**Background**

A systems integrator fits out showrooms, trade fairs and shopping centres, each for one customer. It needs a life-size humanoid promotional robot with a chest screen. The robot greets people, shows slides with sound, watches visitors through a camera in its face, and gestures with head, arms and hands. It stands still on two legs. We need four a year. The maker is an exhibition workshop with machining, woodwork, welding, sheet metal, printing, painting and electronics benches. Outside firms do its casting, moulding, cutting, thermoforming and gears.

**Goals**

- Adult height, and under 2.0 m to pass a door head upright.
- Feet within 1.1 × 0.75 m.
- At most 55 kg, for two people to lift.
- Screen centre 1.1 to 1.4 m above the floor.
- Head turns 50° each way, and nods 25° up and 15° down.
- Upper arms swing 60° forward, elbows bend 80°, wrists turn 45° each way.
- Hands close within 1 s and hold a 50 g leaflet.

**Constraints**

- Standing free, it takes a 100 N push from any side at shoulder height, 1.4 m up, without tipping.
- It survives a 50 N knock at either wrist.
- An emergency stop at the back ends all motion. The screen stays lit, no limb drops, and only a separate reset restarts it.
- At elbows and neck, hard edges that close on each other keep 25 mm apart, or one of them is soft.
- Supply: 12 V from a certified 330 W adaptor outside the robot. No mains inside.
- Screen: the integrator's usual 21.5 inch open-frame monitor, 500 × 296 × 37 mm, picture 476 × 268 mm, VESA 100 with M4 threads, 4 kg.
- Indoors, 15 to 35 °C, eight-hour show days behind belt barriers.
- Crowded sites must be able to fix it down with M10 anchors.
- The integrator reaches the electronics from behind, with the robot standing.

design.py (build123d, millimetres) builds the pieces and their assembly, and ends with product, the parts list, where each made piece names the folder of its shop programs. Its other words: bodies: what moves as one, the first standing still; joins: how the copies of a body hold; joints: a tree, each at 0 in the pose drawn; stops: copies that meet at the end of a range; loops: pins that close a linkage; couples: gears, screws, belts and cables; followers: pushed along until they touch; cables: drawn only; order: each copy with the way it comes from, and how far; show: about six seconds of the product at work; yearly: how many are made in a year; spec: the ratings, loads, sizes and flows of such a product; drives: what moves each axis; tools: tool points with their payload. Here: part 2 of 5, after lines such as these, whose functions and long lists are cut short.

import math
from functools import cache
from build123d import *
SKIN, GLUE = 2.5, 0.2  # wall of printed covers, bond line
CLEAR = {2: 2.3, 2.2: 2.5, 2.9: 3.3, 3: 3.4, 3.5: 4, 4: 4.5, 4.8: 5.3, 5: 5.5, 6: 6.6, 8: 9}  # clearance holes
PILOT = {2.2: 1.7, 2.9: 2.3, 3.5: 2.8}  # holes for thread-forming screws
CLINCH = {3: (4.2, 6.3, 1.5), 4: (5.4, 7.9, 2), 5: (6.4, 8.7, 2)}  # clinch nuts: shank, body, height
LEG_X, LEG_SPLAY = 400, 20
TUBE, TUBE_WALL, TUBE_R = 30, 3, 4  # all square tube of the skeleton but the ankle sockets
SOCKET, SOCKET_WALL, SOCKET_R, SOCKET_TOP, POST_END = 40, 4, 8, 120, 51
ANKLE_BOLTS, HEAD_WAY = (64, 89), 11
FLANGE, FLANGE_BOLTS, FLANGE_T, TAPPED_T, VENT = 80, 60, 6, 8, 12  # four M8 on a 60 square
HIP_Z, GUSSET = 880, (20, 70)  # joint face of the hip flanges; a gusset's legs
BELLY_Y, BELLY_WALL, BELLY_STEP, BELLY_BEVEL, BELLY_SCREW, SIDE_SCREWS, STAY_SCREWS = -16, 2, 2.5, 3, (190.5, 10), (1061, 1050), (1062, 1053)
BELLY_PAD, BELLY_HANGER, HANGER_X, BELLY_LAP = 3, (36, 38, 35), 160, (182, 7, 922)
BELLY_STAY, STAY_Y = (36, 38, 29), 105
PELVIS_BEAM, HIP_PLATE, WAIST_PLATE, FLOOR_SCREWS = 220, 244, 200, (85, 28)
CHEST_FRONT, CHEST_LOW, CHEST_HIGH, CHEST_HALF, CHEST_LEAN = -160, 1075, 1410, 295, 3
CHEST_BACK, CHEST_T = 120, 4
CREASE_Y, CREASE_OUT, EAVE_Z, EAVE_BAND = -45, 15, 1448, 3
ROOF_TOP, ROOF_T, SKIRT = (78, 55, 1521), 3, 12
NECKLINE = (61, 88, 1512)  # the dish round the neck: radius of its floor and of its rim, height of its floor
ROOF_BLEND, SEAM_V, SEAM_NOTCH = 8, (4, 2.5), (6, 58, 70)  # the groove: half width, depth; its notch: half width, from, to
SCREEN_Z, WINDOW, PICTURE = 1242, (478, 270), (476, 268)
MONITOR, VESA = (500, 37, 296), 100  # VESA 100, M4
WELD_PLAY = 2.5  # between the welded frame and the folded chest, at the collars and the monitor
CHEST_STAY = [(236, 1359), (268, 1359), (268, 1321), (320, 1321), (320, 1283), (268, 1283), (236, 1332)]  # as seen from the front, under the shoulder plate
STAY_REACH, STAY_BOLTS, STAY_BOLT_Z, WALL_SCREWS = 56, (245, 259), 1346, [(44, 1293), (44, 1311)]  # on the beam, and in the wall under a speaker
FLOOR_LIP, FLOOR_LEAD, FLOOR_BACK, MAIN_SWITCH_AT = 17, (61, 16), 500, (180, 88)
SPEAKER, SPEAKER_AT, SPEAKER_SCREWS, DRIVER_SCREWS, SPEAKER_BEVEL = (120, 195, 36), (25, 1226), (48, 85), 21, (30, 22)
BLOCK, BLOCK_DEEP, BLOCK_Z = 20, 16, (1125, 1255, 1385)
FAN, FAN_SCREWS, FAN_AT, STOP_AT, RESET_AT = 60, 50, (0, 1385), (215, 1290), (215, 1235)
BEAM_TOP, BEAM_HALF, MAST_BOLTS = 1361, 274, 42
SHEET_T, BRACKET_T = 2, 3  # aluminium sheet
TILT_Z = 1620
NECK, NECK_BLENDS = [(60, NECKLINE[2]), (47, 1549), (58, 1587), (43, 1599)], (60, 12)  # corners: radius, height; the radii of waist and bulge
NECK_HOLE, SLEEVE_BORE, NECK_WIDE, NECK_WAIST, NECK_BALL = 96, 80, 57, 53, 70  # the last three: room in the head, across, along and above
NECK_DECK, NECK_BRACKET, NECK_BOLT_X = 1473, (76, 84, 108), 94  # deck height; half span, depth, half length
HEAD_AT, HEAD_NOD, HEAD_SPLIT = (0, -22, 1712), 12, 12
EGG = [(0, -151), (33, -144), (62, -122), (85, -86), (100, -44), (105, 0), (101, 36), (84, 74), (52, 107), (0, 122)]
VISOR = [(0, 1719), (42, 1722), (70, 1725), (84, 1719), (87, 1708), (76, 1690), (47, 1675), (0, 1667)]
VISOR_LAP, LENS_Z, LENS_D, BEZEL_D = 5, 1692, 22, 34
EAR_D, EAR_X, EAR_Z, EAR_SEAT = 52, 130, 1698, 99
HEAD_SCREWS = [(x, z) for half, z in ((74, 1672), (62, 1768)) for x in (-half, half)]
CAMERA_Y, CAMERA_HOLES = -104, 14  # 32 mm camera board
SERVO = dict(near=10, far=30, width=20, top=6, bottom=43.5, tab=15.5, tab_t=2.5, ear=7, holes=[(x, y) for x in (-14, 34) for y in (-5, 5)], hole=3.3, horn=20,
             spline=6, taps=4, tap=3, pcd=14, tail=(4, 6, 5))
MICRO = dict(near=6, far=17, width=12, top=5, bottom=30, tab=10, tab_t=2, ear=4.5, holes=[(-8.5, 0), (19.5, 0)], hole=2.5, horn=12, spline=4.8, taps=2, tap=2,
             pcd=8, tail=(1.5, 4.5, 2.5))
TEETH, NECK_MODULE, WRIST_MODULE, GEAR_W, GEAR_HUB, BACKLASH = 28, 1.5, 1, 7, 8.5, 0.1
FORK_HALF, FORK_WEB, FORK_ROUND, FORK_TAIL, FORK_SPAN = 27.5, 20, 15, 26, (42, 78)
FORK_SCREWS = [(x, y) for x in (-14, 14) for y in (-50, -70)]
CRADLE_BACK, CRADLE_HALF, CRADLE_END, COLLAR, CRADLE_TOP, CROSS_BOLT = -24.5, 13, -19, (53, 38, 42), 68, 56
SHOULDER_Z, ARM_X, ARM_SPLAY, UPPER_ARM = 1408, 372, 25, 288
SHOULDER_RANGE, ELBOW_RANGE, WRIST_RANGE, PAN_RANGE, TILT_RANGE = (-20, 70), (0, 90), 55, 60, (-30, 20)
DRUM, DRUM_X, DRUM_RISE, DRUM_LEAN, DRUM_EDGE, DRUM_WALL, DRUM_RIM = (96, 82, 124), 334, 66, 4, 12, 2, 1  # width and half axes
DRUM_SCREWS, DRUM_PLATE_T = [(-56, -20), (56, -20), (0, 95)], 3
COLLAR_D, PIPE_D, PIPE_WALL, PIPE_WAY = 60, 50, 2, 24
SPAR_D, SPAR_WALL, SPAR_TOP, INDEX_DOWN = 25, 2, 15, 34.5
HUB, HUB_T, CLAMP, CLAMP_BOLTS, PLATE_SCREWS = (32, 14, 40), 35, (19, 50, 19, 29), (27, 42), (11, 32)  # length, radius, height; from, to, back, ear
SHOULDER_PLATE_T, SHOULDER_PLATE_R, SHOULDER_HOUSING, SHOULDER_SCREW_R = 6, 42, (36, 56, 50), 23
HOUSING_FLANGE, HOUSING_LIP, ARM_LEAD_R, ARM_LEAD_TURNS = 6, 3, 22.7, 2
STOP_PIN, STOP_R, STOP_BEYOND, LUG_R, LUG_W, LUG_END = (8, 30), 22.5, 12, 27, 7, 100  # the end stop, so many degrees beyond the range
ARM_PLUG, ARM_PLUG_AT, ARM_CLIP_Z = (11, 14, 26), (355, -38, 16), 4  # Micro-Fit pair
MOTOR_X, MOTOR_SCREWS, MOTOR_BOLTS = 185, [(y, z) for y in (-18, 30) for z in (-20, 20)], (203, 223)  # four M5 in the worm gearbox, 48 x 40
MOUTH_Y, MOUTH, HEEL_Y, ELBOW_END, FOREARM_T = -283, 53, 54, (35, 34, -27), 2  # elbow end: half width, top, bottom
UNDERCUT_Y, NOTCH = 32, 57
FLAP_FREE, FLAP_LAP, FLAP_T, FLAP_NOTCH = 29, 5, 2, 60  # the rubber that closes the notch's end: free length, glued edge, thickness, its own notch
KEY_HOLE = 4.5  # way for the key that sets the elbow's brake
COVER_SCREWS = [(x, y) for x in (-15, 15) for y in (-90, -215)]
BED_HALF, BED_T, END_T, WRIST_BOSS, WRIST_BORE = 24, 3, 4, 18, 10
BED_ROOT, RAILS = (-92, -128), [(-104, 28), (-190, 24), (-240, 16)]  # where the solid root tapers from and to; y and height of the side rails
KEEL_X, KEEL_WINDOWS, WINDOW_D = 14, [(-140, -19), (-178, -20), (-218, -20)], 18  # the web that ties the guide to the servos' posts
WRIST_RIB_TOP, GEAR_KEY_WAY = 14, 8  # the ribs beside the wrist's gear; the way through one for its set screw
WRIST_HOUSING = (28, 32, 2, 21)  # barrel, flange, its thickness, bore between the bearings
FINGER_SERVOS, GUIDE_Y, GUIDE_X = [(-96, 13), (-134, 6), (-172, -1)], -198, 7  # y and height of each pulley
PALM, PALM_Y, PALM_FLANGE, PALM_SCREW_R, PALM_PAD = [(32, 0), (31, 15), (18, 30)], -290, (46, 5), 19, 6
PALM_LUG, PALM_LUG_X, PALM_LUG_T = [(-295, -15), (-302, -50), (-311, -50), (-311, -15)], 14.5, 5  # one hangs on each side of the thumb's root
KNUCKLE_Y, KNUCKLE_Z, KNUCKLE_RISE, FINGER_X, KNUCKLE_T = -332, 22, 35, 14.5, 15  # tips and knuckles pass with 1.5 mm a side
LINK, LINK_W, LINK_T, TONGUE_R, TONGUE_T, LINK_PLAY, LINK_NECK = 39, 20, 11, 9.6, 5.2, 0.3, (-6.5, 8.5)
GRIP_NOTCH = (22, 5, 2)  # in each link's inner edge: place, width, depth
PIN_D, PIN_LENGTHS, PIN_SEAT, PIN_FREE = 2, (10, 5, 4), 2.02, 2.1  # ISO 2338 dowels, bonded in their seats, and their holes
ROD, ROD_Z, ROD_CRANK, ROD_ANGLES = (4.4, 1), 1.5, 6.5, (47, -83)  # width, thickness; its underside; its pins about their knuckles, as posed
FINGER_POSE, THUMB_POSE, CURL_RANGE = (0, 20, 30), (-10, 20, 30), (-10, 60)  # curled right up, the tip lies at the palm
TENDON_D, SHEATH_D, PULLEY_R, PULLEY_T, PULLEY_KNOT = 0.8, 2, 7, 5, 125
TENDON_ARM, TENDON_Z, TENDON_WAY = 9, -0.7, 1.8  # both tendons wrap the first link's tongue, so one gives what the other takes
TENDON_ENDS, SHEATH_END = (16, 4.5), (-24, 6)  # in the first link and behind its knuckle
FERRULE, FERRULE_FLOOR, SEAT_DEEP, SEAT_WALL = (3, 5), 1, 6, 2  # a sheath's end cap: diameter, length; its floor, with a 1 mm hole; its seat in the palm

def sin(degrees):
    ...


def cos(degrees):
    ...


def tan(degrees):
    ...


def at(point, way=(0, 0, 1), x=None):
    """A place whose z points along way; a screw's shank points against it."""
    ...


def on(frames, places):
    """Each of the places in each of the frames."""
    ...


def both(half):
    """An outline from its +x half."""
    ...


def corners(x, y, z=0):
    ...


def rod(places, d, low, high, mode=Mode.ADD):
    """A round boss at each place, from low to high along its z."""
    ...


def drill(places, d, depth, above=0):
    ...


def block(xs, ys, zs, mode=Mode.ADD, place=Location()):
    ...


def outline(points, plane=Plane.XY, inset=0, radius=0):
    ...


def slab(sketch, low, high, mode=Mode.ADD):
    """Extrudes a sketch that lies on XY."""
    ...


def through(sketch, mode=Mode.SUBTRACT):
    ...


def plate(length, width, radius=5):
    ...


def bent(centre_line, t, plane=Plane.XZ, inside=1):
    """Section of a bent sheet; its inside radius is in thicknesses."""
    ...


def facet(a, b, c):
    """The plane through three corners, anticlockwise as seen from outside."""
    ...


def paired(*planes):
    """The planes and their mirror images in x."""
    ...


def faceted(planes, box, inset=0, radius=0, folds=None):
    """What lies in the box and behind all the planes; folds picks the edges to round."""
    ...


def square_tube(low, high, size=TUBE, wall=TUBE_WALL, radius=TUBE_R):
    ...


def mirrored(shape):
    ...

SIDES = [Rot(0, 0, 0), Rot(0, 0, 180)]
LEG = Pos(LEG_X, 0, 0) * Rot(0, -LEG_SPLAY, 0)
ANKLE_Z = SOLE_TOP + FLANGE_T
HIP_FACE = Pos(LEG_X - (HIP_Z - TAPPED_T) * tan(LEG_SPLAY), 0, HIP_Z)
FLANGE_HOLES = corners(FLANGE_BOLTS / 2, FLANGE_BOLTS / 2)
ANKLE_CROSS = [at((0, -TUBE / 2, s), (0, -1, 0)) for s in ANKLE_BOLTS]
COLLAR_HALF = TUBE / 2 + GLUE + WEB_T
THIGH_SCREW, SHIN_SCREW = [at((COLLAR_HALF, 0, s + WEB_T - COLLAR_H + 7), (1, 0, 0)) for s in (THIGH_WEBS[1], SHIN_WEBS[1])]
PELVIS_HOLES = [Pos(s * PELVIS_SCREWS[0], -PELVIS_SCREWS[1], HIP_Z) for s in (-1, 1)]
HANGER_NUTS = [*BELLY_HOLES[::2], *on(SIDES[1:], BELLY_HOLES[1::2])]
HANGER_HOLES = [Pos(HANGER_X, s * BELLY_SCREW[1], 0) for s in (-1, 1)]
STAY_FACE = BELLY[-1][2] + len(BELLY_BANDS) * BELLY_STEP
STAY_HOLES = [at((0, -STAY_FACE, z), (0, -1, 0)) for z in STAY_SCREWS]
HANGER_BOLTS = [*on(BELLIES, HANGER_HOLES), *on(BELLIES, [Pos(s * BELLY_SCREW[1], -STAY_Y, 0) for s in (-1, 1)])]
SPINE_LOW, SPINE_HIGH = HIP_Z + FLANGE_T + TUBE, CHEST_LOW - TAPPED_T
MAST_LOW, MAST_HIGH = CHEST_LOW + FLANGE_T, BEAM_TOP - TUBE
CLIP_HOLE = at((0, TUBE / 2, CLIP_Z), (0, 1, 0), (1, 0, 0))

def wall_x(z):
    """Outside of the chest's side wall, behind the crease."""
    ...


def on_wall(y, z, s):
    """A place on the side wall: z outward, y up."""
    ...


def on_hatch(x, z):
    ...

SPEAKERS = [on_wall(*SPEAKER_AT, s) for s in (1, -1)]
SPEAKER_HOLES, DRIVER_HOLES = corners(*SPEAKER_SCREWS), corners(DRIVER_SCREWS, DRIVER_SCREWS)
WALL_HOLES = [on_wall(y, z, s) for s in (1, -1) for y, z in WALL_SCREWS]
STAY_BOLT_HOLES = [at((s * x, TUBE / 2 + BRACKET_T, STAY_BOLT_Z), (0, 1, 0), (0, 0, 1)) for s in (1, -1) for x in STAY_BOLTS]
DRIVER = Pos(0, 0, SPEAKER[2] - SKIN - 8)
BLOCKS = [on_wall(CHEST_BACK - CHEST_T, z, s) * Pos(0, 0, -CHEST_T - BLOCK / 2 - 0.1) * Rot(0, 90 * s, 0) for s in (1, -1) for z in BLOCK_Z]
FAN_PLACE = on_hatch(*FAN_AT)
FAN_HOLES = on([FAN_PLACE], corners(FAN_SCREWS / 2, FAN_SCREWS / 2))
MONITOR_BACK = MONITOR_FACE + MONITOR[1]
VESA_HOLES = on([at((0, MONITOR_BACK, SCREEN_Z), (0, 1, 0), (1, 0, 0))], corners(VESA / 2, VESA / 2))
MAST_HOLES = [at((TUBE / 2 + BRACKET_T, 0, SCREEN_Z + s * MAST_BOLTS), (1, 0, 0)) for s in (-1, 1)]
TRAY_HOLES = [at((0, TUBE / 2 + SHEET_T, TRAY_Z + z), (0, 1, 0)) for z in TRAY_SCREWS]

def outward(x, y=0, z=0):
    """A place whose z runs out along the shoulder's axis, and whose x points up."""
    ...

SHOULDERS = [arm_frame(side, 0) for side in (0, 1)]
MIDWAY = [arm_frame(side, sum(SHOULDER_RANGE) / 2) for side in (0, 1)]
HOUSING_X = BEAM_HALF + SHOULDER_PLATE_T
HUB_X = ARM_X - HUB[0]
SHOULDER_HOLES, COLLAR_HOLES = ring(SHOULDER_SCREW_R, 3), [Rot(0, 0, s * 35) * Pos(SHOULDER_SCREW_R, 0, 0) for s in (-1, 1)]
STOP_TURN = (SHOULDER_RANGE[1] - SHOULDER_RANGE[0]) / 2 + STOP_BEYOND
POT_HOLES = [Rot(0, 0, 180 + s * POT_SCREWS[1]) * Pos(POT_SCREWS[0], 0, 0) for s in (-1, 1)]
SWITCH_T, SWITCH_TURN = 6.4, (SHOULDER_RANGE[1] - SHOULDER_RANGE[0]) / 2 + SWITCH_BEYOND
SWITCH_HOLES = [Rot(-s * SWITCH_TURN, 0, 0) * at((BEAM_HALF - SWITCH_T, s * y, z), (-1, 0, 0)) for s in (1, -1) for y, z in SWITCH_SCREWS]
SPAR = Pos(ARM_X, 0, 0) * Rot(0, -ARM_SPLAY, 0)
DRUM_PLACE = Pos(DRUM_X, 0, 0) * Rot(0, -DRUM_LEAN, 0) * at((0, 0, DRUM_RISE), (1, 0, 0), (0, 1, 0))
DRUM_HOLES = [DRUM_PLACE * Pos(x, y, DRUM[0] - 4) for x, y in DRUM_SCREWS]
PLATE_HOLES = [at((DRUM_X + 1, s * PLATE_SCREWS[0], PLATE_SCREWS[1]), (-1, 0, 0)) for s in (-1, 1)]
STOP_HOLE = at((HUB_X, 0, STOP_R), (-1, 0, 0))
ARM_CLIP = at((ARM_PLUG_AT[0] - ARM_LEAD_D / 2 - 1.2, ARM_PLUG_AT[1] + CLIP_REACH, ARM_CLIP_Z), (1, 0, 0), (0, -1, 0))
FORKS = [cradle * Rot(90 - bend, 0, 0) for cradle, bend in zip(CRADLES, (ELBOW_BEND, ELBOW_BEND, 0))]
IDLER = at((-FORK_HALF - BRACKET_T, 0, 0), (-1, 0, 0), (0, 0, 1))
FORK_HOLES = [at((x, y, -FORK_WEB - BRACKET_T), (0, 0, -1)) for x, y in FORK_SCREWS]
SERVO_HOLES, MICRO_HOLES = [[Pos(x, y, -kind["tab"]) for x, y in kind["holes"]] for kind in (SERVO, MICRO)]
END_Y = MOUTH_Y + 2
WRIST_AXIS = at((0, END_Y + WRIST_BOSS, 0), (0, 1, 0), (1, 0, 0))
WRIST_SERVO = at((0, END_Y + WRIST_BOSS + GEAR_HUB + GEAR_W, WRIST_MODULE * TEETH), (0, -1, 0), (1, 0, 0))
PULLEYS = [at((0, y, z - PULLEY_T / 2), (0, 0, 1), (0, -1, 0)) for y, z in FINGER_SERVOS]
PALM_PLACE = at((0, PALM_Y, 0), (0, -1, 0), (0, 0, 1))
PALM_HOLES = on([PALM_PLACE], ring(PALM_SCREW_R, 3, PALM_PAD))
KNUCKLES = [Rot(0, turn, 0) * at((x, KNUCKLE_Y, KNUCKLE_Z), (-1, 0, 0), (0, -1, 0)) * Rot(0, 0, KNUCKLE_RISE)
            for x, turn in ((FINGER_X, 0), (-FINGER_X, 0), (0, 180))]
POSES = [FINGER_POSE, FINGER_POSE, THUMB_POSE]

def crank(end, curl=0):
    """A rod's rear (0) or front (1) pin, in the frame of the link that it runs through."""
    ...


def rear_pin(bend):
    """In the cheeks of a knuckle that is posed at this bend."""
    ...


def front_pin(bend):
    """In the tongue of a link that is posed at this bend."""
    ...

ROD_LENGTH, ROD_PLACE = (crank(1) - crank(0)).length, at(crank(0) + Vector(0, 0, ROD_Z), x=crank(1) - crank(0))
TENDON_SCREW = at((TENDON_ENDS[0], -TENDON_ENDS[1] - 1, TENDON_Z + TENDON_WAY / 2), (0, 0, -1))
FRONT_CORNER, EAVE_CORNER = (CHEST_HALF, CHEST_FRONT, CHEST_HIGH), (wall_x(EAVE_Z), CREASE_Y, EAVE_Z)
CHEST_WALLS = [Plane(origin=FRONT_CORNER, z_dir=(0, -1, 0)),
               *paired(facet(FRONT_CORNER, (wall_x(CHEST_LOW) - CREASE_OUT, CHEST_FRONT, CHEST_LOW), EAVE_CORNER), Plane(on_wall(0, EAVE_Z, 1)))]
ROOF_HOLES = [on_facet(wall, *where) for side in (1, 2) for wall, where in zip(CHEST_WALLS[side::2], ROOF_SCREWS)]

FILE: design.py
def chest_body(inset=0, back=CHEST_BACK):
    uprights = lambda edge: edge.length > 400 and abs(edge.tangent_at(0.5).Z) > 0.9 and edge.center().Y < 0
    return faceted(CHEST_WALLS, ((-400, 400), (-200, back), (CHEST_LOW, 1550)), inset, 2 * CHEST_T - inset, uprights)


def below_eaves(drop):
    """The side view of all that lies this far under the roof's edge."""
    front, rear = CHEST_HIGH - drop, EAVE_Z - drop
    return outline([(-200, 1000), (200, 1000), (200, rear), (CREASE_Y - 4, rear), (CHEST_FRONT + 9, front), (-200, front)], Plane.YZ)


def make_chest_shell():
    with BuildPart() as piece:
        add(chest_body())
        add(chest_body(CHEST_T), mode=Mode.SUBTRACT)
        through(below_eaves(EAVE_BAND), Mode.INTERSECT)
        block((-WINDOW[0] / 2, WINDOW[0] / 2), (CHEST_FRONT, CHEST_FRONT + CHEST_T), (SCREEN_Z - WINDOW[1] / 2, SCREEN_Z + WINDOW[1] / 2), Mode.SUBTRACT)
        drill([on_wall(0, SHOULDER_Z, s) for s in (1, -1)], COLLAR_D + 2 * WELD_PLAY, CHEST_T + 1, 1)
        drill(on(SPEAKERS, SPEAKER_HOLES), CLEAR[3.5], CHEST_T + 1, 1)
        drill(on(SPEAKERS, [Pos(0, -50)]), 8, CHEST_T + 1, 1)
        drill(ROOF_HOLES, CLEAR[3.5], CHEST_T + 1, 1)
        drill(WALL_HOLES, CLEAR[4], CHEST_T + 1, 1)
    return piece.part


def glue_flange(place, length, angle=90):
    """An upturned edge of the floor; place lies on the line of its outer face, x outward."""
    start = -2 * CHEST_T * tan(angle / 2)
    block((start, 5), (-length / 2 - 3, length / 2 + 3), (0, CHEST_T), Mode.SUBTRACT, place)
    knee = (-CHEST_T / 2 * tan(angle / 2), CHEST_T / 2)
    rise = (FLOOR_LIP - CHEST_T / 2) / sin(angle)
    extrude(place * bent([(start - 5, CHEST_T / 2), knee, (knee[0] + rise * cos(angle), FLOOR_LIP)], CHEST_T), length / 2, both=True)


def make_chest_floor():
    side, front, back = wall_x(CHEST_LOW) - CHEST_T - GLUE, CHEST_FRONT + CHEST_T + GLUE, CHEST_BACK - CHEST_T - GLUE
    with BuildPart() as piece:
        slab(outline(both([(side - CREASE_OUT, front), (side, CREASE_Y), (side, CHEST_BACK)]), radius=2), 0, CHEST_T)  # its rear corners carry the hatch
        glue_flange(Pos(0, front) * Rot(0, 0, -90), 480)
        glue_flange(Pos(0, back) * Rot(0, 0, 90), FLOOR_BACK)
        for turn, s in zip(SIDES, (1, -1)):
            glue_flange(Pos(s * side, 32) * turn, 130, 90 - CHEST_LEAN)
        slab(plate(FLANGE + 2, FLANGE + 2), 0, CHEST_T, Mode.SUBTRACT)
        drill(corners(*FLOOR_SCREWS), CLEAR[5], 0, CHEST_T)
        drill(HANGER_BOLTS, CLEAR[4], 0, CHEST_T)
        drill([Pos(s * FLOOR_LEAD[0], FLOOR_LEAD[1]) for s in (1, -1)], 20, 0, CHEST_T)
        drill([Pos(*MAIN_SWITCH_AT)], 12.3, 0, CHEST_T)
    return piece.part


@cache
def make_roof_left():
    half, deep, top = ROOF_TOP
    peak = (half, -deep, top)
    front, back = facet((0, CHEST_FRONT, CHEST_HIGH), FRONT_CORNER, peak), facet((half, CHEST_BACK, EAVE_Z), (0, CHEST_BACK, EAVE_Z), (0, deep, top))
    slopes = [front, facet(FRONT_CORNER, EAVE_CORNER, peak), facet(EAVE_CORNER, (EAVE_CORNER[0], CHEST_BACK, EAVE_Z), peak), back, Plane.XY.offset(top)]
    groove = [Plane(origin=(SEAM_V[0], slope.origin.Y, slope.origin.Z), z_dir=slope.z_dir * SEAM_V[0] - Vector(SEAM_V[1], 0, 0)) for slope in (front, back)]
    box = (-30, 330), (-170, 130), (1360, 1530)
    lip, (floor, rim, seat) = CHEST_T + GLUE, NECKLINE
    dish = lambda drop: outline([(0, seat - drop), (floor, seat - drop), (rim, top - drop), (rim, top + 1), (0, top + 1)], Plane.XZ)
    with BuildPart() as lining:
        revolve(dish(ROOF_T), Axis.Z)
        add(faceted([*slopes, *groove], box, 1), mode=Mode.INTERSECT)
    with BuildPart() as blended:
        add(faceted([*slopes, *CHEST_WALLS, Plane(on_hatch(0, 0))], box, ROOF_BLEND))
        offset(amount=ROOF_BLEND)
        for plane in groove:
            split(bisect_by=plane, keep=Keep.BOTTOM)
    with BuildPart() as piece:
        add(blended.part)
        through(below_eaves(EAVE_BAND - 0.5))
        with BuildPart():  # skirt that is screwed inside the walls, so that the monitor can be lifted out
            add(chest_body(lip, CHEST_BACK - lip) & faceted(slopes, box, ROOF_T - 1))
            through(below_eaves(EAVE_BAND + SKIRT))
        add(chest_body(lip + ROOF_T, CHEST_BACK - lip - ROOF_T) & faceted([*slopes, *groove], box, ROOF_T), mode=Mode.SUBTRACT)
        add(lining.part)
        revolve(dish(0), Axis.Z, mode=Mode.SUBTRACT)
        split(bisect_by=Plane.YZ, keep=Keep.TOP)
        rod(ROOF_HOLES[:2], 9, -19, -lip - 1)
        drill(ROOF_HOLES[:2], PILOT[3.5], 17)
        drill([Pos(0, 0, seat)], NECK_HOLE, 10)
        slab(outline([(0, -SEAM_NOTCH[2]), (SEAM_NOTCH[0], -SEAM_NOTCH[1]), (0, -SEAM_NOTCH[1])]), seat - 25, top, Mode.SUBTRACT)
        block((290, 320), (-27, 27), (1400, SHOULDER_Z + COLLAR_D / 2 + WELD_PLAY), Mode.SUBTRACT)
    return piece.part


def make_roof_right():
    return mirrored(make_roof_left())


def make_hatch():
    """Back of the chest, with air slots, the fan's grille and 22 mm and 7 mm button holes"""
    edge = [(wall_x(z) - CHEST_T - 0.6, z) for z in (CHEST_LOW, EAVE_Z - EAVE_BAND)]
    with BuildPart() as piece:
        extrude(outline(both(edge), Plane.XZ.offset(-CHEST_BACK), radius=2), CHEST_T, dir=(0, -1, 0))
        for s in (1, -1):  # it stands on the floor's corners
            block((s * (FLOOR_BACK / 2 + 2.5), s * 400), (0, CHEST_BACK), (CHEST_LOW, CHEST_LOW + CHEST_T), Mode.SUBTRACT)
        with BuildSketch(Plane(on_hatch(0, 1135))):
            with GridLocations(110, 14, 4, 4):
                SlotOverall(90, 6)
        with BuildSketch(Plane(FAN_PLACE)):
            with GridLocations(0, 10, 1, 5):
                SlotOverall(40, 6)
        extrude(amount=-CHEST_T, mode=Mode.SUBTRACT)
        drill(BLOCKS, CLEAR[4], 0, CHEST_T)
        drill(FAN_HOLES, CLEAR[4.8], CHEST_T)
        drill([on_hatch(*STOP_AT)], 22.3, CHEST_T)
        drill([on_hatch(*RESET_AT)], 7.2, CHEST_T)
    return piece.part


def make_hatch_block():
    with BuildPart() as piece:
        block((-BLOCK / 2, BLOCK / 2), (-BLOCK / 2, BLOCK / 2), (-BLOCK_DEEP, 0))
        drill([Location()], 5, BLOCK_DEEP)
    return piece.part


def make_speaker_case():
    width, height, deep = SPEAKER
    bevel = facet((0, -height / 2, deep - SPEAKER_BEVEL[1]), (1, SPEAKER_BEVEL[0] - height / 2, deep), (0, SPEAKER_BEVEL[0] - height / 2, deep))
    with BuildPart() as room:
        slab(plate(width - 2 * SKIN, height - 2 * SKIN, 14 - SKIN), 0, deep - SKIN)
        split(bisect_by=bevel.offset(-SKIN), keep=Keep.BOTTOM)
        drill(SPEAKER_HOLES, 10, 0, deep)
    with BuildPart() as piece:
        slab(plate(width, height, 14), 0, deep)
        chamfer(piece.edges().group_by(Axis.Z)[-1], 2)
        split(bisect_by=bevel, keep=Keep.BOTTOM)
        add(room.part, mode=Mode.SUBTRACT)
        rod(on([DRIVER], DRIVER_HOLES), 7, 0, 9)
        rod([DRIVER], 50, 0, 8)
        drill([DRIVER], 46, 0, 8)
        drill(SPEAKER_HOLES, PILOT[3.5], 0, 12)
        drill(on([DRIVER], DRIVER_HOLES), PILOT[2.9], 0, 8.5)
        with BuildSketch(Plane.XY.offset(deep)):  # grille
            with GridLocations(0, 6, 1, 7):
                SlotOverall(32, 3)
        extrude(amount=-SKIN, mode=Mode.SUBTRACT)
    return piece.part


# ---- Neck and head
def neck_profile():
    """The sleeve's half section: x is the radius, y the height."""
    with BuildSketch() as sketch:
        add(outline([*NECK, (SLEEVE_BORE / 2, NECK[-1][1]), (SLEEVE_BORE / 2, NECK[0][1])]))
        for (_, z), radius in zip(NECK[1:], NECK_BLENDS):
            fillet(sketch.vertices().filter_by_position(Axis.Y, z - 0.1, z + 0.1), radius)
    return sketch.sketch


def make_neck_sleeve():
    """Closed-cell foam, well clear of the neck's shaft and cradle: it gives way to a finger under the nodding head's rim."""
    with BuildPart() as piece:
        revolve(Plane.XZ * neck_profile(), Axis.Z)
    return piece.part


@cache
def egg(inset=0):
    """The head's surface, or one that lies so far inside it."""
    profile = [(r * (1 - inset / EGG[5][0]), z * (1 - inset / abs(EGG[-1 if z > 0 else 0][1]))) for r, z in EGG]
    with BuildPart() as body:
        with BuildSketch(Plane.YZ):
            with BuildLine():
                Spline(*profile, tangents=((1, 0), (-1, 0)), tangent_scalars=(1, 1))
                Line(profile[-1], profile[0])
            make_face()
        revolve(axis=Axis.Z)
    return Pos(*HEAD_AT) * Rot(-HEAD_NOD, 0, 0) * body.part


@cache
def neck_room():
    """What the sleeve sweeps as the head tilts."""
    reach, waist = 95, NECK_WIDE
    with BuildPart() as body:
        with Locations((0, 0, TILT_Z)):
            Sphere(NECK_BALL, rotation=(0, 0, 90))
        with BuildSketch(Plane.XY.offset(TILT_Z - 15)), Locations((0, 2)):
            SlotOverall(2 * waist + 20, 2 * waist, rotation=90)
        with BuildSketch(Plane.XY.offset(TILT_Z - reach)):
            ahead, behind = [reach * tan(abs(a)) + NECK_WAIST / cos(a) for a in TILT_RANGE[::-1]]
            with Locations((0, (behind - ahead) / 2)):
                SlotOverall(ahead + behind, 2 * waist, rotation=90)
        loft()
    return body.part


def visor_prism(grow):
    with BuildPart() as body:
        with BuildSketch(Plane.XZ.offset(50)):
            with BuildLine():
                Spline(*both(VISOR), VISOR[0], tangents=((1, 0), (1, 0)), tangent_scalars=(1, 1))
            make_face()
            if grow:
                offset(amount=grow)
        extrude(amount=100)
    return body.part


HEAD_HOLES = [at((x, HEAD_SPLIT + 4, z), (0, 1, 0)) for x, z in HEAD_SCREWS]
SKULL_HOLES = on([FORKS[2]], FORK_HOLES)
EARS = [at((s * EAR_SEAT, HEAD_AT[1], EAR_Z), (s, 0, 0), (0, 1, 0)) for s in (1, -1)]
EAR_HOLES = [Pos(s * 14, 0, 0) for s in (-1, 1)]
CAMERA = at((0, CAMERA_Y, LENS_Z), (0, -1, 0), (1, 0, 0))
CAMERA_POSTS = on([CAMERA], corners(CAMERA_HOLES, CAMERA_HOLES))


def make_face_shell():
    with BuildPart() as piece:
        rod(HEAD_HOLES, 11, -24, 0)
        for x, z in HEAD_SCREWS:  # ribs from the bosses to the wall
            block((x, 2 * x), (HEAD_SPLIT - 20, HEAD_SPLIT + 4), (z - 1.5, z + 1.5))
        rod(EARS, EAR_D + 6, -4, 10)
        add(egg(SKIN / 2), mode=Mode.INTERSECT)
        add(egg() - egg(SKIN))
        split(bisect_by=Plane.XZ.offset(-HEAD_SPLIT), keep=Keep.TOP)
        add(neck_room(), mode=Mode.SUBTRACT)
        add(visor_prism(0), mode=Mode.SUBTRACT)
        drill(EARS, EAR_D + 2 * GLUE, 0, 20)
        drill(on(EARS, EAR_HOLES), CLEAR[2.9], 10)
        drill(HEAD_HOLES, PILOT[3.5], 17)
    return piece.part


def make_skull_shell():
    with BuildPart() as piece:
        rod(HEAD_HOLES, 13, -6, 90)
        rod(SKULL_HOLES, 14, 0, 90)
        add(egg(SKIN / 2), mode=Mode.INTERSECT)
        add(egg() - egg(SKIN) - neck_room())
        split(bisect_by=Plane.XZ.offset(-HEAD_SPLIT), keep=Keep.BOTTOM)
        drill(HEAD_HOLES, CLEAR[3.5], 5)
        drill(HEAD_HOLES, 8, 0, 90)
        drill(SKULL_HOLES, CLEAR[4], 0, 5)
        drill(SKULL_HOLES, 9, -4, 90)
    return piece.part


def make_visor():
    """Flush in the face, on a flange that is bonded inside; the camera hangs on its posts."""
    with BuildPart() as piece:
        rod(CAMERA_POSTS, 6, 0, 30)
        add(egg(SKIN + 1), mode=Mode.INTERSECT)
        add((egg(SKIN + GLUE) - egg(2 * SKIN)) & visor_prism(VISOR_LAP))
        add((egg() - egg(SKIN + 1.5)) & visor_prism(-0.3))
        with BuildSketch(Plane(CAMERA * Rot(90, 0, 0))):  # bezel round the lens
            add(outline([(LENS_D / 2, 17), (BEZEL_D / 2, 17), (BEZEL_D / 2, 24), (BEZEL_D / 2 - 1, 25), (BEZEL_D / 2 - 2.5, 25), (LENS_D / 2, 23)]))
        revolve(axis=Axis(CAMERA))
        drill([CAMERA], LENS_D + 0.6, 0, 40)
        drill(CAMERA_POSTS, PILOT[2.2], 0, 7)
    return piece.part


def make_ear_pod():
    length = EAR_X - EAR_SEAT
    with BuildPart() as piece:
        rod([Location()], EAR_D, 0, length)
        fillet(piece.edges().group_by(Axis.Z)[-1], 3)
        drill([Location()], EAR_D - 2 * SKIN, 0, length - SKIN)
        rod(EAR_HOLES, 8, 0, length - 1)
        drill(EAR_HOLES, PILOT[2.9], 0, 11)
    return piece.part


# ---- Arm covers
def drum_oval(inset=0):
    with BuildSketch() as sketch:
        Ellipse(DRUM[1] - inset, DRUM[2] - inset)
    return sketch.sketch


def drum_body(inset):
    with BuildPart() as body:
        slab(drum_oval(inset), DRUM_PLATE_T, DRUM[0] - inset)
        fillet(body.edges().group_by(Axis.Z)[-1], DRUM_EDGE - inset)
    return DRUM_PLACE * body.part


def pipe_way(width, reach=-120):
    """From the pipe inward, so that the cover slides on over it."""
    rod([SPAR], width, -120, -PIPE_WAY, Mode.SUBTRACT)
    block((reach, 0), (-width / 2, width / 2), (-120, -PIPE_WAY), Mode.SUBTRACT, SPAR)


def make_shoulder_cover():
    with BuildPart() as piece:
        add(drum_body(0))
        add(drum_body(DRUM_WALL), mode=Mode.SUBTRACT)
        rod(DRUM_HOLES, 13, -3, 3)
        drill(DRUM_HOLES, CLEAR[3.5], 4)
        drill(DRUM_HOLES, 8, 0, 5)
        pipe_way(PIPE_D + 1.5)
    return piece.part


def make_shoulder_lid():
    """The cover's inner face and rim, with a tongue that closes the slot behind the pipe."""
    gap = PIPE_D / 2 + 0.45
    with BuildPart() as piece:
        add(drum_body(0) - drum_body(DRUM_WALL))
        block((-120, 0), (-gap, gap), (-120, -PIPE_WAY), Mode.INTERSECT, SPAR)
        rod([SPAR], PIPE_D + 1.5, -120, -PIPE_WAY, Mode.SUBTRACT)
        block((ARM_X + 8, 500), (-50, 50), (-100, 0), Mode.SUBTRACT)
        extrude(DRUM_PLACE * drum_oval(-DRUM_RIM), DRUM_PLATE_T)
        rod(DRUM_HOLES, 11, 5 - DRUM[0], -3)
        block((DRUM_X + 1.5, HUB_X), (-HUB_T / 2, HUB_T / 2), (-12, HUB[2]))
        rod([ARM_CLIP], 9, DRUM_X + 1.5 - ARM_CLIP.position.X, 0)
        drill(DRUM_HOLES, PILOT[3.5], 16)
        drill(PLATE_HOLES, CLEAR[4], 10)
        drill(PLATE_HOLES, 9, 0, 10)
        drill([ARM_CLIP], PILOT[2.9], 10)
        drill([outward(HUB_X)], 17, 15)
        drill([STOP_HOLE], STOP_PIN[0] + 0.5, 0, 15)
        block((-ARM_PLUG[0] / 2 - 0.5, ARM_PLUG[0] / 2 + 0.5), (-ARM_PLUG[1] / 2 - 1, ARM_PLUG[1] / 2 + 1), (-15, 0), Mode.SUBTRACT, outward(HUB_X, 0, -ARM_LEAD_R))
    return piece.part

def stop_lugs(grow=0):
    """The section of a shoulder housing's nose: the barrel, and a lug for the stop pin at each end of its swing."""
    barrel, pin = SHOULDER_HOUSING[0] / 2, STOP_PIN[0] / 2
    with BuildSketch() as sketch:
        for s in (1, -1):
            face = [(Rot(0, 0, s * STOP_TURN) * Pos(r, s * pin)).position for r in (barrel / 2, 2 * barrel)]
            add(outline([*face, (2 * barrel * cos(LUG_END), s * 2 * barrel * sin(LUG_END)), (0, 0)][::s]))
        Circle(LUG_R, mode=Mode.INTERSECT)
        Circle(barrel)
        fillet([v for v in sketch.vertices() if abs(math.hypot(v.X, v.Y) - barrel) < 0.01 and abs(v.Y) > pin], pin)
        if grow:
            offset(amount=grow)
    return sketch.sketch


def make_shoulder_collar():
    """The black sleeve between chest and cover; it hides the end stop and the arm's lead."""
    start = HOUSING_X + HOUSING_FLANGE
    with BuildPart() as piece:
        rod([Location()], COLLAR_D, 0, DRUM_X - 3.5 - start)
        drill([Location()], COLLAR_D - 2 * SKIN, -3, 60)
        slab(stop_lugs(0.4), 0, 3, Mode.SUBTRACT)
        drill(COLLAR_HOLES, CLEAR[4], 0, 3)
        drill(SHOULDER_HOLES, 8, 0, 3)  # the housing's screws bear on metal
        for hole in SHOULDER_HOLES:
            block((-7, 0), (-4, 4), (0, 3), Mode.SUBTRACT, hole)
        block((-35, -15), (-18, 18), (3, 19), Mode.SUBTRACT)  # way in for the arm's lead
    return piece.part


def round_tube(d, wall, length):
    with BuildPart() as piece:
        rod([Location()], d, 0, length)
        drill([Location()], d - 2 * wall, 0, length)
    return piece.part


PIPE_LENGTH, SPAR_LENGTH = UPPER_ARM - COLLAR[2] - CLAMP[1] - 1, UPPER_ARM - COLLAR[2] - SPAR_TOP


def make_arm_pipe():
    return round_tube(PIPE_D, PIPE_WALL, PIPE_LENGTH)


BELLY_PLANE = facet((0, HEEL_Y, ELBOW_END[2]), (1, MOUTH_Y, -MOUTH), (0, MOUTH_Y, -MOUTH))
FOREARM_WALLS = [BELLY_PLANE, facet((0, HEEL_Y, ELBOW_END[1]), (0, MOUTH_Y, MOUTH), (1, MOUTH_Y, MOUTH)),
                 *paired(facet((ELBOW_END[0], HEEL_Y, 0), (MOUTH, MOUTH_Y, 1), (MOUTH, MOUTH_Y, 0)))]


def under_forearm(x, y, inset=0):
    """A place on the forearm's underside, z outward."""
    z = ELBOW_END[2] + (-MOUTH - ELBOW_END[2]) * (HEEL_Y - y) / (HEEL_Y - MOUTH_Y)
    return at((x, y, z), BELLY_PLANE.z_dir, (1, 0, 0)) * Pos(0, 0, -inset)


COVER_HOLES = [under_forearm(x, y) for x, y in COVER_SCREWS]


def forearm_body(inset):
    return faceted(FOREARM_WALLS, ((-80, 80), (MOUTH_Y, HEEL_Y), (-80, 80)), inset, 2 * FOREARM_T - inset, lambda edge: edge.length > 200)


FLAP_PLACE = at((0, 0, ELBOW_END[1] + (MOUTH - ELBOW_END[1]) * HEEL_Y / (HEEL_Y - MOUTH_Y)), FOREARM_WALLS[1].z_dir, (1, 0, 0)) * Pos(0, 0, -FOREARM_T)
NOTCH_END = -NOTCH / 2 - FLAP_FREE


def make_forearm_cover():
    """One sheet folded hot into a tapering tube, its seam underneath. The notch's hard end stays 25 mm from the cradle and its collar, so it can't pinch."""
    with BuildPart() as piece:
        add(forearm_body(0))
        add(forearm_body(FOREARM_T), mode=Mode.SUBTRACT)
        block((-0.3, 0.3), (MOUTH_Y, HEEL_Y), (-80, 0), Mode.SUBTRACT)
        through(outline([(HEEL_Y, 27), (HEEL_Y - 8, -20), (UNDERCUT_Y, -23), (UNDERCUT_Y, -60), (80, -60), (80, 27)], Plane.YZ))
        extrude(FLAP_PLACE * Pos(0, NOTCH_END + 100) * plate(NOTCH, 200, 8), 5, both=True, mode=Mode.SUBTRACT)
        drill(COVER_HOLES, CLEAR[2.9], 3, 1)
        drill([under_forearm(x, y) for x, y in FORK_SCREWS], 10, 3, 1)
        drill([IDLER], KEY_HOLE, 0, 12)
    return piece.part


def make_elbow_flap():
    """Soft sheet, glued under the cover's notch: it closes the elbow's crook round the collar, and folds away from a finger"""
    length = FLAP_LAP - NOTCH_END
    with BuildPart() as piece:
        slab(Pos(0, -length / 2) * plate(NOTCH + 2 * FLAP_LAP, length, 1.5), -FLAP_T, 0)
        drill([Location()], FLAP_NOTCH, FLAP_T)
    return piece.part


# ---- Hands
def knuckle_gap(way):
    """Room round a pin for the next link: a disc, with a notch for curling and a smaller one for stretching."""
    radius = LINK_W / 2 + LINK_PLAY
    with BuildSketch() as sketch:
        Circle(radius)
        add(outline([(0, 0), (way * 30 * cos(43), -30 * sin(43)), (-way * 30, -30), (-way * 30, 30), (way * 30 * cos(60), 30 * sin(60))]))
    return sketch.sketch


def rod_way(*points):
    """Room for a rod whose centre line sweeps these corners."""
    with BuildSketch() as sketch:
        add(outline(points))
        offset(amount=ROD[0] / 2 + 0.6)
    slab(sketch.sketch, ROD_Z - LINK_PLAY, TONGUE_T / 2 + LINK_PLAY, Mode.SUBTRACT)


def link_root(body, bend=None):
    """A link from its side view, with its tongue and pin hole; given its bend, with the pin and the room for the rod that ends on it."""
    along, wide, deep = GRIP_NOTCH
    notch = outline([(along - wide / 2, -LINK_W / 2), (along + wide / 2, -LINK_W / 2), (along, deep - LINK_W / 2)])
    slab(body - knuckle_gap(1) - notch, -LINK_T / 2, LINK_T / 2)
    rod([Location()], 2 * TONGUE_R, -TONGUE_T / 2, TONGUE_T / 2)
    block((0, LINK_W / 2 + 2), LINK_NECK, (-TONGUE_T / 2, TONGUE_T / 2))
    drill([Location()], PIN_FREE, LINK_T, LINK_T)
    if bend is not None:
        eye = front_pin(bend).position
        rod_way(eye, *[eye + (crank(0, curl) - crank(1, curl)).rotate(Axis.Z, bend + curl) / 2 for curl in CURL_RANGE])
        drill([front_pin(bend)], PIN_SEAT, LINK_T, LINK_T)


def cheeks(place, thick):
    for s in (-1, 1):
        rod([place], LINK_W, *sorted((s * (TONGUE_T / 2 + LINK_PLAY), s * thick / 2)))
        block((-LINK_W / 2 - 2, 0), LINK_NECK, (s * (TONGUE_T / 2 + LINK_PLAY), s * thick / 2), place=place)


PIN_WAY, CHEEK_PIN = Pos(crank(1)), Pos(LINK, 0) * rear_pin(FINGER_POSE[1])  # the hole through which a rod's front pin goes in; the second rod's rear pin


def forked_link(bend=None):
    half, (back, curled) = LINK_W / 2, CURL_RANGE
    link_root(outline([(0, -half), (LINK, -half), (LINK, half), (0, half)]) - Pos(LINK, 0) * knuckle_gap(-1), bend)
    cheeks(Pos(LINK, 0), LINK_T)
    rod_way(crank(0, curled), crank(1, (back + curled) / 2), crank(1, back), crank(0, (back + curled) / 2))
    block((-6, 7), (6, half), (ROD_Z - LINK_PLAY, TONGUE_T / 2 + LINK_PLAY), Mode.SUBTRACT)
    drill([Pos(LINK, 0)], PIN_SEAT, LINK_T, LINK_T)
    drill([PIN_WAY], PIN_D + 0.4, 0, LINK_T)


def make_finger_base():
    """The stretching tendon is knotted in its pocket; the curling one is pulled to 10 N and clamped under a screw, from outside"""
    (along, across), low, high = TENDON_ENDS, TENDON_Z - TENDON_WAY / 2, TENDON_Z + TENDON_WAY / 2
    with BuildSketch() as groove:
        Circle(TONGUE_R + 2)
        Circle(TENDON_ARM - TENDON_D / 2, mode=Mode.SUBTRACT)
        Rectangle(LINK, 2 * across - TENDON_WAY, align=(Align.MIN, Align.CENTER), mode=Mode.SUBTRACT)
    with BuildPart() as piece:
        forked_link()
        drill([CHEEK_PIN], PIN_SEAT, 0, LINK_T)
        slab(groove.sketch, low, high, Mode.SUBTRACT)
        for s in (-1, 1):
            block((TENDON_ARM, along), (s * across - TENDON_WAY / 2, s * across + TENDON_WAY / 2), (low, high), Mode.SUBTRACT)
        drill([Pos(along, across, high)], 4, LINK_T)
        drill([TENDON_SCREW], 6, 0, LINK_T)
        drill([TENDON_SCREW], PILOT[2.2], LINK_T)
    return piece.part


def make_finger_link():
    with BuildPart() as piece:
        forked_link(FINGER_POSE[1])
    return piece.part


def make_finger_tip():
    half = LINK_W / 2
    with BuildPart() as piece:
        link_root(outline([(0, -half), (LINK - 4, -half), (LINK + 2, -2), (LINK - 6, half), (0, half)], radius=2), FINGER_POSE[2])
    return piece.part


def make_finger_rod():
    with BuildPart() as piece:
        with BuildSketch(), Locations((ROD_LENGTH / 2, 0)):
            SlotCenterToCenter(ROD_LENGTH, ROD[0])
        extrude(amount=ROD[1])
        drill([Location(), Pos(ROD_LENGTH, 0)], PIN_FREE, 0, ROD[1])
    return piece.part


PALM_PINS = [knuckle * rear_pin(pose[0]) for knuckle, pose in zip(KNUCKLES, POSES)]
SHEATH_SEATS = {back: at((SHEATH_END[0], back * SHEATH_END[1], TENDON_Z), (-1, 0, 0)) for back in (1, -1)}


def make_palm():
    """Screwed to the wrist from the front, between the digits; two sockets behind each knuckle take the sheaths' ferrules"""
    inside = [(r - SKIN, min(y, PALM[-1][1] - SKIN)) for r, y in PALM]
    dome = lambda rows: PALM_PLACE * Solid.revolve(outline([(0, 0), *rows, (0, rows[-1][1])], Plane.XZ).face(), 360, Axis.Z)
    gap, seats = TONGUE_T / 2 + LINK_PLAY, on(KNUCKLES, SHEATH_SEATS.values())
    with BuildPart() as room:
        add(dome(inside))
        drill(PALM_HOLES, 9.5, PALM_PAD, PALM[-1][1])
    with BuildPart() as piece:
        add(dome(PALM))
        for s in (1, -1):
            extrude(outline(PALM_LUG, Plane.YZ.offset(s * PALM_LUG_X), radius=3), PALM_LUG_T / 2, both=True)
        add(room.part, mode=Mode.SUBTRACT)
        for place in KNUCKLES:
            block((SHEATH_END[0], -LINK_W / 2 - 1.5), (-LINK_NECK[1], LINK_NECK[1]), (-KNUCKLE_T / 2, KNUCKLE_T / 2), place=place)
            cheeks(place, KNUCKLE_T)
            rod(on([place], SHEATH_SEATS.values()), FERRULE[0] + 2 * SEAT_WALL, -SEAT_DEEP - SEAT_WALL, 0)
            block((-LINK_W / 2 - 1.5, 12), (-10, 10), (-gap, gap), Mode.SUBTRACT, place)
        drill([*KNUCKLES, *PALM_PINS], PIN_SEAT, KNUCKLE_T / 2, KNUCKLE_T / 2)
        drill(seats, TENDON_WAY, 14)
        drill(seats, FERRULE[0] + 0.3, SEAT_DEEP)
        drill(PALM_HOLES, CLEAR[3], PALM_PAD)
        drill(PALM_HOLES, 6.4, 0, PALM[-1][1])
    return piece.part


GUIDES = [at((s * GUIDE_X, GUIDE_Y - FERRULE[1], z), (0, -1, 0)) for s in (-1, 1) for _, z in FINGER_SERVOS]  # sockets for the sheaths' ferrules


def bed_side(*top, blend=0):
    """A side view of the bed below this line, which runs toward the hand; its second corner may be blended."""
    with BuildSketch() as sketch:
        add(outline([*top, (top[-1][0], -70), (top[0][0], -70)]))
        if blend:
            fillet(sketch.vertices().sort_by_distance(top[1])[0], blend)
    return Plane.YZ * sketch.sketch


def make_servo_bed():
    """Backbone of the forearm, and the black wall in its mouth. A solid root runs out into a deep channel; a keel and a rib brace the tendons' guide
    against the servos' posts and the wrist's wall. Two more tie that wall to the bearings', so that a handshake leaves the gears in mesh"""
    inset, seat, top = FOREARM_T + GLUE, -FORK_WEB - BRACKET_T, FINGER_SERVOS[0][1] + 4
    floor = lambda y, up: (y, under_forearm(0, y).position.Z + inset + up)
    wall, heel = WRIST_SERVO.position.Y + SERVO["tab"], (-FORK_SPAN[0], seat)
    posts = ((-MICRO["near"] - 9.5, -MICRO["near"] - 0.2), (MICRO["far"] + 0.2, MICRO["far"] + 5.5))
    first = PULLEYS[0] * Pos(posts[0][0], 0, -MICRO["tab"] - MICRO["tab_t"])
    y, z = first.position.Y, first.position.Z
    rails = bed_side(heel, (y - 2, seat), *[floor(*rail) for rail in RAILS], floor(END_Y, RAILS[-1][1]), blend=8)
    keel = bed_side(heel, (y, seat), (y, z), (GUIDE_Y + 2, top), (GUIDE_Y - FERRULE[1], top), (wall, 0))
    with BuildPart() as piece:
        extrude(bed_side(heel, (BED_ROOT[0], seat), floor(BED_ROOT[1], BED_T), floor(END_Y, BED_T)), BED_HALF, both=True)
        for side in (1, -1):
            extrude(Pos(side * (BED_HALF - BED_T / 2), 0, 0) * rails, BED_T / 2, both=True)
            block((side * (BED_HALF - BED_T), side * BED_HALF), (END_Y, wall), (-70, WRIST_RIB_TOP))
        extrude(Pos(-KEEL_X, 0, 0) * keel, BED_T, dir=(1, 0, 0))
        extrude(Pos(KEEL_X, 0, 0) * bed_side((GUIDE_Y - FERRULE[1], top), (wall, 0)), BED_T, dir=(-1, 0, 0))
        drill([outward(0, *window) for window in KEEL_WINDOWS], WINDOW_D, KEEL_X, KEEL_X)
        extrude(Pos(-KEEL_X, 0, 0) * bed_side(heel, (y, seat), (y, z), (y - 1, z), blend=2), KEEL_X + MICRO["width"] / 2, dir=(1, 0, 0))
        block((-70, 70), (END_Y, END_Y + END_T), (-70, 70))
        rod([WRIST_AXIS], WRIST_HOUSING[0] + 7, -WRIST_BOSS, 0)
        block((-BED_HALF, 40), (wall - 8, wall), (-70, WRIST_MODULE * TEETH + 10))
        block((-SERVO["near"] - 0.3, SERVO["far"] + 0.3), (wall - 9, wall + 1), (WRIST_MODULE * TEETH - SERVO["width"] / 2 - 0.3, 60), Mode.SUBTRACT)
        block((-KEEL_X, KEEL_X), (GUIDE_Y - FERRULE[1], GUIDE_Y + 2), (-70, top))
        for place in PULLEYS:
            for ends in posts:
                block(ends, (-KEEL_X, MICRO["width"] / 2), (-80, -MICRO["tab"] - MICRO["tab_t"]), place=place)
            block((-MICRO["near"] - 5, 0), (-6, 6), (-MICRO["bottom"], -22), Mode.SUBTRACT, place)  # the servo slides in from the side, its lead in this gap
        rod(COVER_HOLES, 9, -13, 0)
        add(forearm_body(inset), mode=Mode.INTERSECT)
        drill(COVER_HOLES, PILOT[2.9], 12)
        drill(FORK_HOLES, CLEAR[4], 0, 5)
        drill(FORK_HOLES, 9, -4, 20)
        drill(on(PULLEYS, MICRO_HOLES), PILOT[2.2], 9)
        drill(on([WRIST_SERVO], SERVO_HOLES), PILOT[2.9], 0, 9)
        drill(GUIDES, TENDON_WAY, 8)
        drill(GUIDES, FERRULE[0] + 0.3, FERRULE[1])
        drill([WRIST_AXIS * set_screw_place(WRIST_GEAR)], GEAR_KEY_WAY, 0, BED_HALF)
        drill([WRIST_AXIS], 21, WRIST_BOSS, wall - WRIST_AXIS.position.Y)
        drill([WRIST_AXIS], WRIST_HOUSING[0] + 2 * GLUE, WRIST_BOSS)
        drill([WRIST_AXIS], WRIST_HOUSING[1] + 2 * GLUE, WRIST_BOSS, WRIST_HOUSING[2] - WRIST_BOSS)
    return piece.part


# ---- Skeleton: sawn tube and cut plate, MIG welded
def flange(t, hole):
    with BuildPart() as piece:
        slab(plate(FLANGE, FLANGE), -t, 0)
        drill(FLANGE_HOLES, hole, t)
        drill([Location()], VENT, t)
    return piece.part


def make_foot_flange():
    return flange(FLANGE_T, CLEAR[8])


def make_hip_flange():
    return flange(TAPPED_T, 8)


def level(z):
    """A level plane in the leg's frame."""
    return Plane(LEG.inverse() * Pos(0, 0, z))


def make_ankle_socket():
    """Stock tube, 2 mm wider inside than the post. The bolts' heads pass the near wall, and clamp the post to the far one."""
    with BuildPart() as piece:
        square_tube(0, SOCKET_TOP, SOCKET, SOCKET_WALL, SOCKET_R)
        split(bisect_by=level(ANKLE_Z), keep=Keep.TOP)
        drill(ANKLE_CROSS, CLEAR[6], SOCKET)
        drill(ANKLE_CROSS, HEAD_WAY, 0, SOCKET)
    return piece.part


def make_leg_post():
    with BuildPart() as piece:
        square_tube(POST_END, 1000)
        split(bisect_by=level(HIP_Z - TAPPED_T), keep=Keep.BOTTOM)
        drill(ANKLE_CROSS, CLEAR[6], SOCKET)
        drill([THIGH_SCREW, SHIN_SCREW], 3, COLLAR_HALF)
    return piece.part


def make_hip_gusset():
    """Between a post's inner face and its flange; x outward, y up."""
    along, down = GUSSET
    foot = (down * sin(LEG_SPLAY), -down * cos(LEG_SPLAY))
    with BuildPart() as piece:
        slab(outline([(-5, 0), (-along, 0), (-along, -6), (foot[0] - 5, foot[1] - 2), foot, (5 * sin(LEG_SPLAY), -5 * cos(LEG_SPLAY))]), -FLANGE_T / 2,
             FLANGE_T / 2)
    return piece.part


HIP_HOLES = on(on(SIDES, [HIP_FACE]), FLANGE_HOLES)


def make_hip_plate():
    with BuildPart() as piece:
        slab(plate(HIP_PLATE, FLANGE), HIP_Z, HIP_Z + FLANGE_T)
        drill(HIP_HOLES, CLEAR[8], 0, FLANGE_T)
        drill(on(SIDES, PELVIS_HOLES), CLEAR[3.5], 0, FLANGE_T)
    return piece.part


def bar(low, high, *drillings):
    with BuildPart() as piece:
        square_tube(low, high)
        for holes, d, depth in drillings:
            drill(holes, d, depth)
    return piece.part


def make_pelvis_beam():
    return bar(-PELVIS_BEAM / 2, PELVIS_BEAM / 2)


def make_spine():
    return bar(SPINE_LOW, SPINE_HIGH, ([CLIP_HOLE], 3, TUBE / 2))


def make_mast():
    return bar(MAST_LOW, MAST_HIGH, (MAST_HOLES, CLEAR[6], TUBE + BRACKET_T), (TRAY_HOLES, 3, TUBE / 2))


BEAM = at((0, 0, BEAM_TOP - TUBE / 2), (1, 0, 0), (0, 0, 1))
BEAM_HOLES = [at((s * x, 0, BEAM_TOP - TUBE_WALL), (0, 0, -1)) for xs in (MOTOR_BOLTS, [NECK_BOLT_X]) for s in (1, -1) for x in xs]
BEAM_TOPS, BEAM_WAY = on([BEAM.inverse()], BEAM_HOLES), 10
BEAM_WAYS = [hole * Pos(0, 0, TUBE - TUBE_WALL) for hole in BEAM_TOPS]
BEAM_TAPS = [BEAM.inverse() * hole * Pos(0, 0, -BRACKET_T) for hole in STAY_BOLT_HOLES]


def make_shoulder_beam():
    """The screws pass through the lower wall and clamp only the upper."""
    return bar(-BEAM_HALF, BEAM_HALF, (BEAM_TOPS, CLEAR[5], TUBE_WALL), (BEAM_WAYS, BEAM_WAY, TUBE_WALL), (BEAM_TAPS, 5, TUBE_WALL))


def make_waist_plate():
    with BuildPart() as piece:
        slab(plate(WAIST_PLATE, FLANGE), -TAPPED_T, 0)
        drill(FLANGE_HOLES, 8, TAPPED_T)
        drill(corners(*FLOOR_SCREWS), 5, TAPPED_T)
        for turn in SIDES:
            slab(turn * Pos(61, 0) * plate(28, 56), -TAPPED_T, 0, Mode.SUBTRACT)
        drill([Location()], VENT, TAPPED_T)
    return piece.part


SHOULDER_PLATE = SHOULDERS[0] * outward(BEAM_HALF)
SHOULDER_TAPS = {d: on([SHOULDER_PLATE.inverse() * MIDWAY[0]], holes) for d, holes in
                 ((4, on([outward(BEAM_HALF)], SHOULDER_HOLES)), (3, on([outward(BEAM_HALF)], POT_HOLES)),
                  (2, [hole * Pos(0, 0, -SWITCH_T) * Rot(180, 0, 0) for hole in SWITCH_HOLES]))}


def make_shoulder_plate():
    tail = SHOULDER_Z - MAST_HIGH + 6
    with BuildPart() as piece:
        with BuildSketch():
            Circle(SHOULDER_PLATE_R)
            with Locations((-tail / 2, 0)):
                RectangleRounded(tail, TUBE + 14, 5)
            Circle(11, mode=Mode.SUBTRACT)
        extrude(amount=SHOULDER_PLATE_T)
        for d, holes in SHOULDER_TAPS.items():
            drill(holes, d, 0, SHOULDER_PLATE_T)
    return piece.part


# ---- Bent aluminium
def make_screen_bracket():
    """One on each side of the mast, the second upside down."""
    side, front = TUBE / 2 + BRACKET_T / 2, MONITOR_BACK + BRACKET_T / 2
    with BuildPart() as piece:
        slab(bent([(side, TUBE / 2 - 3), (side, front), (VESA / 2 + 14, front)], BRACKET_T, Plane.XY), SCREEN_Z - 62, SCREEN_Z + 62)
        drill(VESA_HOLES, CLEAR[4], 0, BRACKET_T)
        with BuildSketch(*[Plane(origin=hole.position, x_dir=(0, 1, 0), z_dir=(1, 0, 0)) for hole in MAST_HOLES]):  # slots, to set the monitor behind its window
            SlotCenterToCenter(2 * WELD_PLAY, CLEAR[6])
        extrude(amount=-BRACKET_T, mode=Mode.SUBTRACT)
    return piece.part


@cache
def make_chest_stay_left():
    """Hangs the chest's side wall on the shoulder beam, so that the box neither sags nor rocks, and the robot can be lifted by it; slots set its height."""
    back, wall = TUBE / 2 + BRACKET_T / 2, -CHEST_T - BRACKET_T / 2
    section = bent([(back, wall - 100), (back, wall), (STAY_REACH, wall)], BRACKET_T)
    with BuildPart() as piece:
        extrude(on_wall(0, STAY_BOLT_Z, 1) * section, 80, both=True)
        through(outline(CHEST_STAY, Plane.XZ, radius=3), Mode.INTERSECT)
        drill(WALL_HOLES[:2], CLINCH[4][0], CHEST_T + BRACKET_T)
        with BuildSketch(*[Plane(hole) for hole in STAY_BOLT_HOLES[:2]]):
            SlotCenterToCenter(2 * WELD_PLAY, CLEAR[5])
        extrude(amount=-BRACKET_T, mode=Mode.SUBTRACT)
    return piece.part


def make_chest_stay_right():
    return mirrored(make_chest_stay_left())


def make_belly_hanger():
    width, reach, drop = BELLY_HANGER
    face, mid = BELLY_SCREW[0] - BELLY_PAD - SHEET_T / 2, CHEST_LOW - SHEET_T / 2
    with BuildPart() as piece:
        extrude(bent([(face, CHEST_LOW - drop), (face, mid), (face - reach, mid)], SHEET_T), width / 2, both=True)
        drill(HANGER_NUTS, CLINCH[3][0], BELLY_PAD + SHEET_T)
        drill(on([Pos(0, 0, CHEST_LOW)], HANGER_HOLES), CLINCH[4][0], SHEET_T)
    return piece.part


def make_belly_stay():
    """Holds the middle of each half."""
    width, reach, drop = BELLY_STAY
    face, mid = BELLY_PAD + SHEET_T / 2 - STAY_FACE, CHEST_LOW - SHEET_T / 2
    with BuildPart() as piece:
        extrude(bent([(face, CHEST_LOW - drop), (face, mid), (face + reach, mid)], SHEET_T, Plane.YZ), width / 2, both=True)
        drill(STAY_HOLES, PILOT[2.2], BELLY_PAD + SHEET_T)
        drill([Pos(s * BELLY_SCREW[1], -STAY_Y, CHEST_LOW) for s in (-1, 1)], CLINCH[4][0], SHEET_T)
    return piece.part
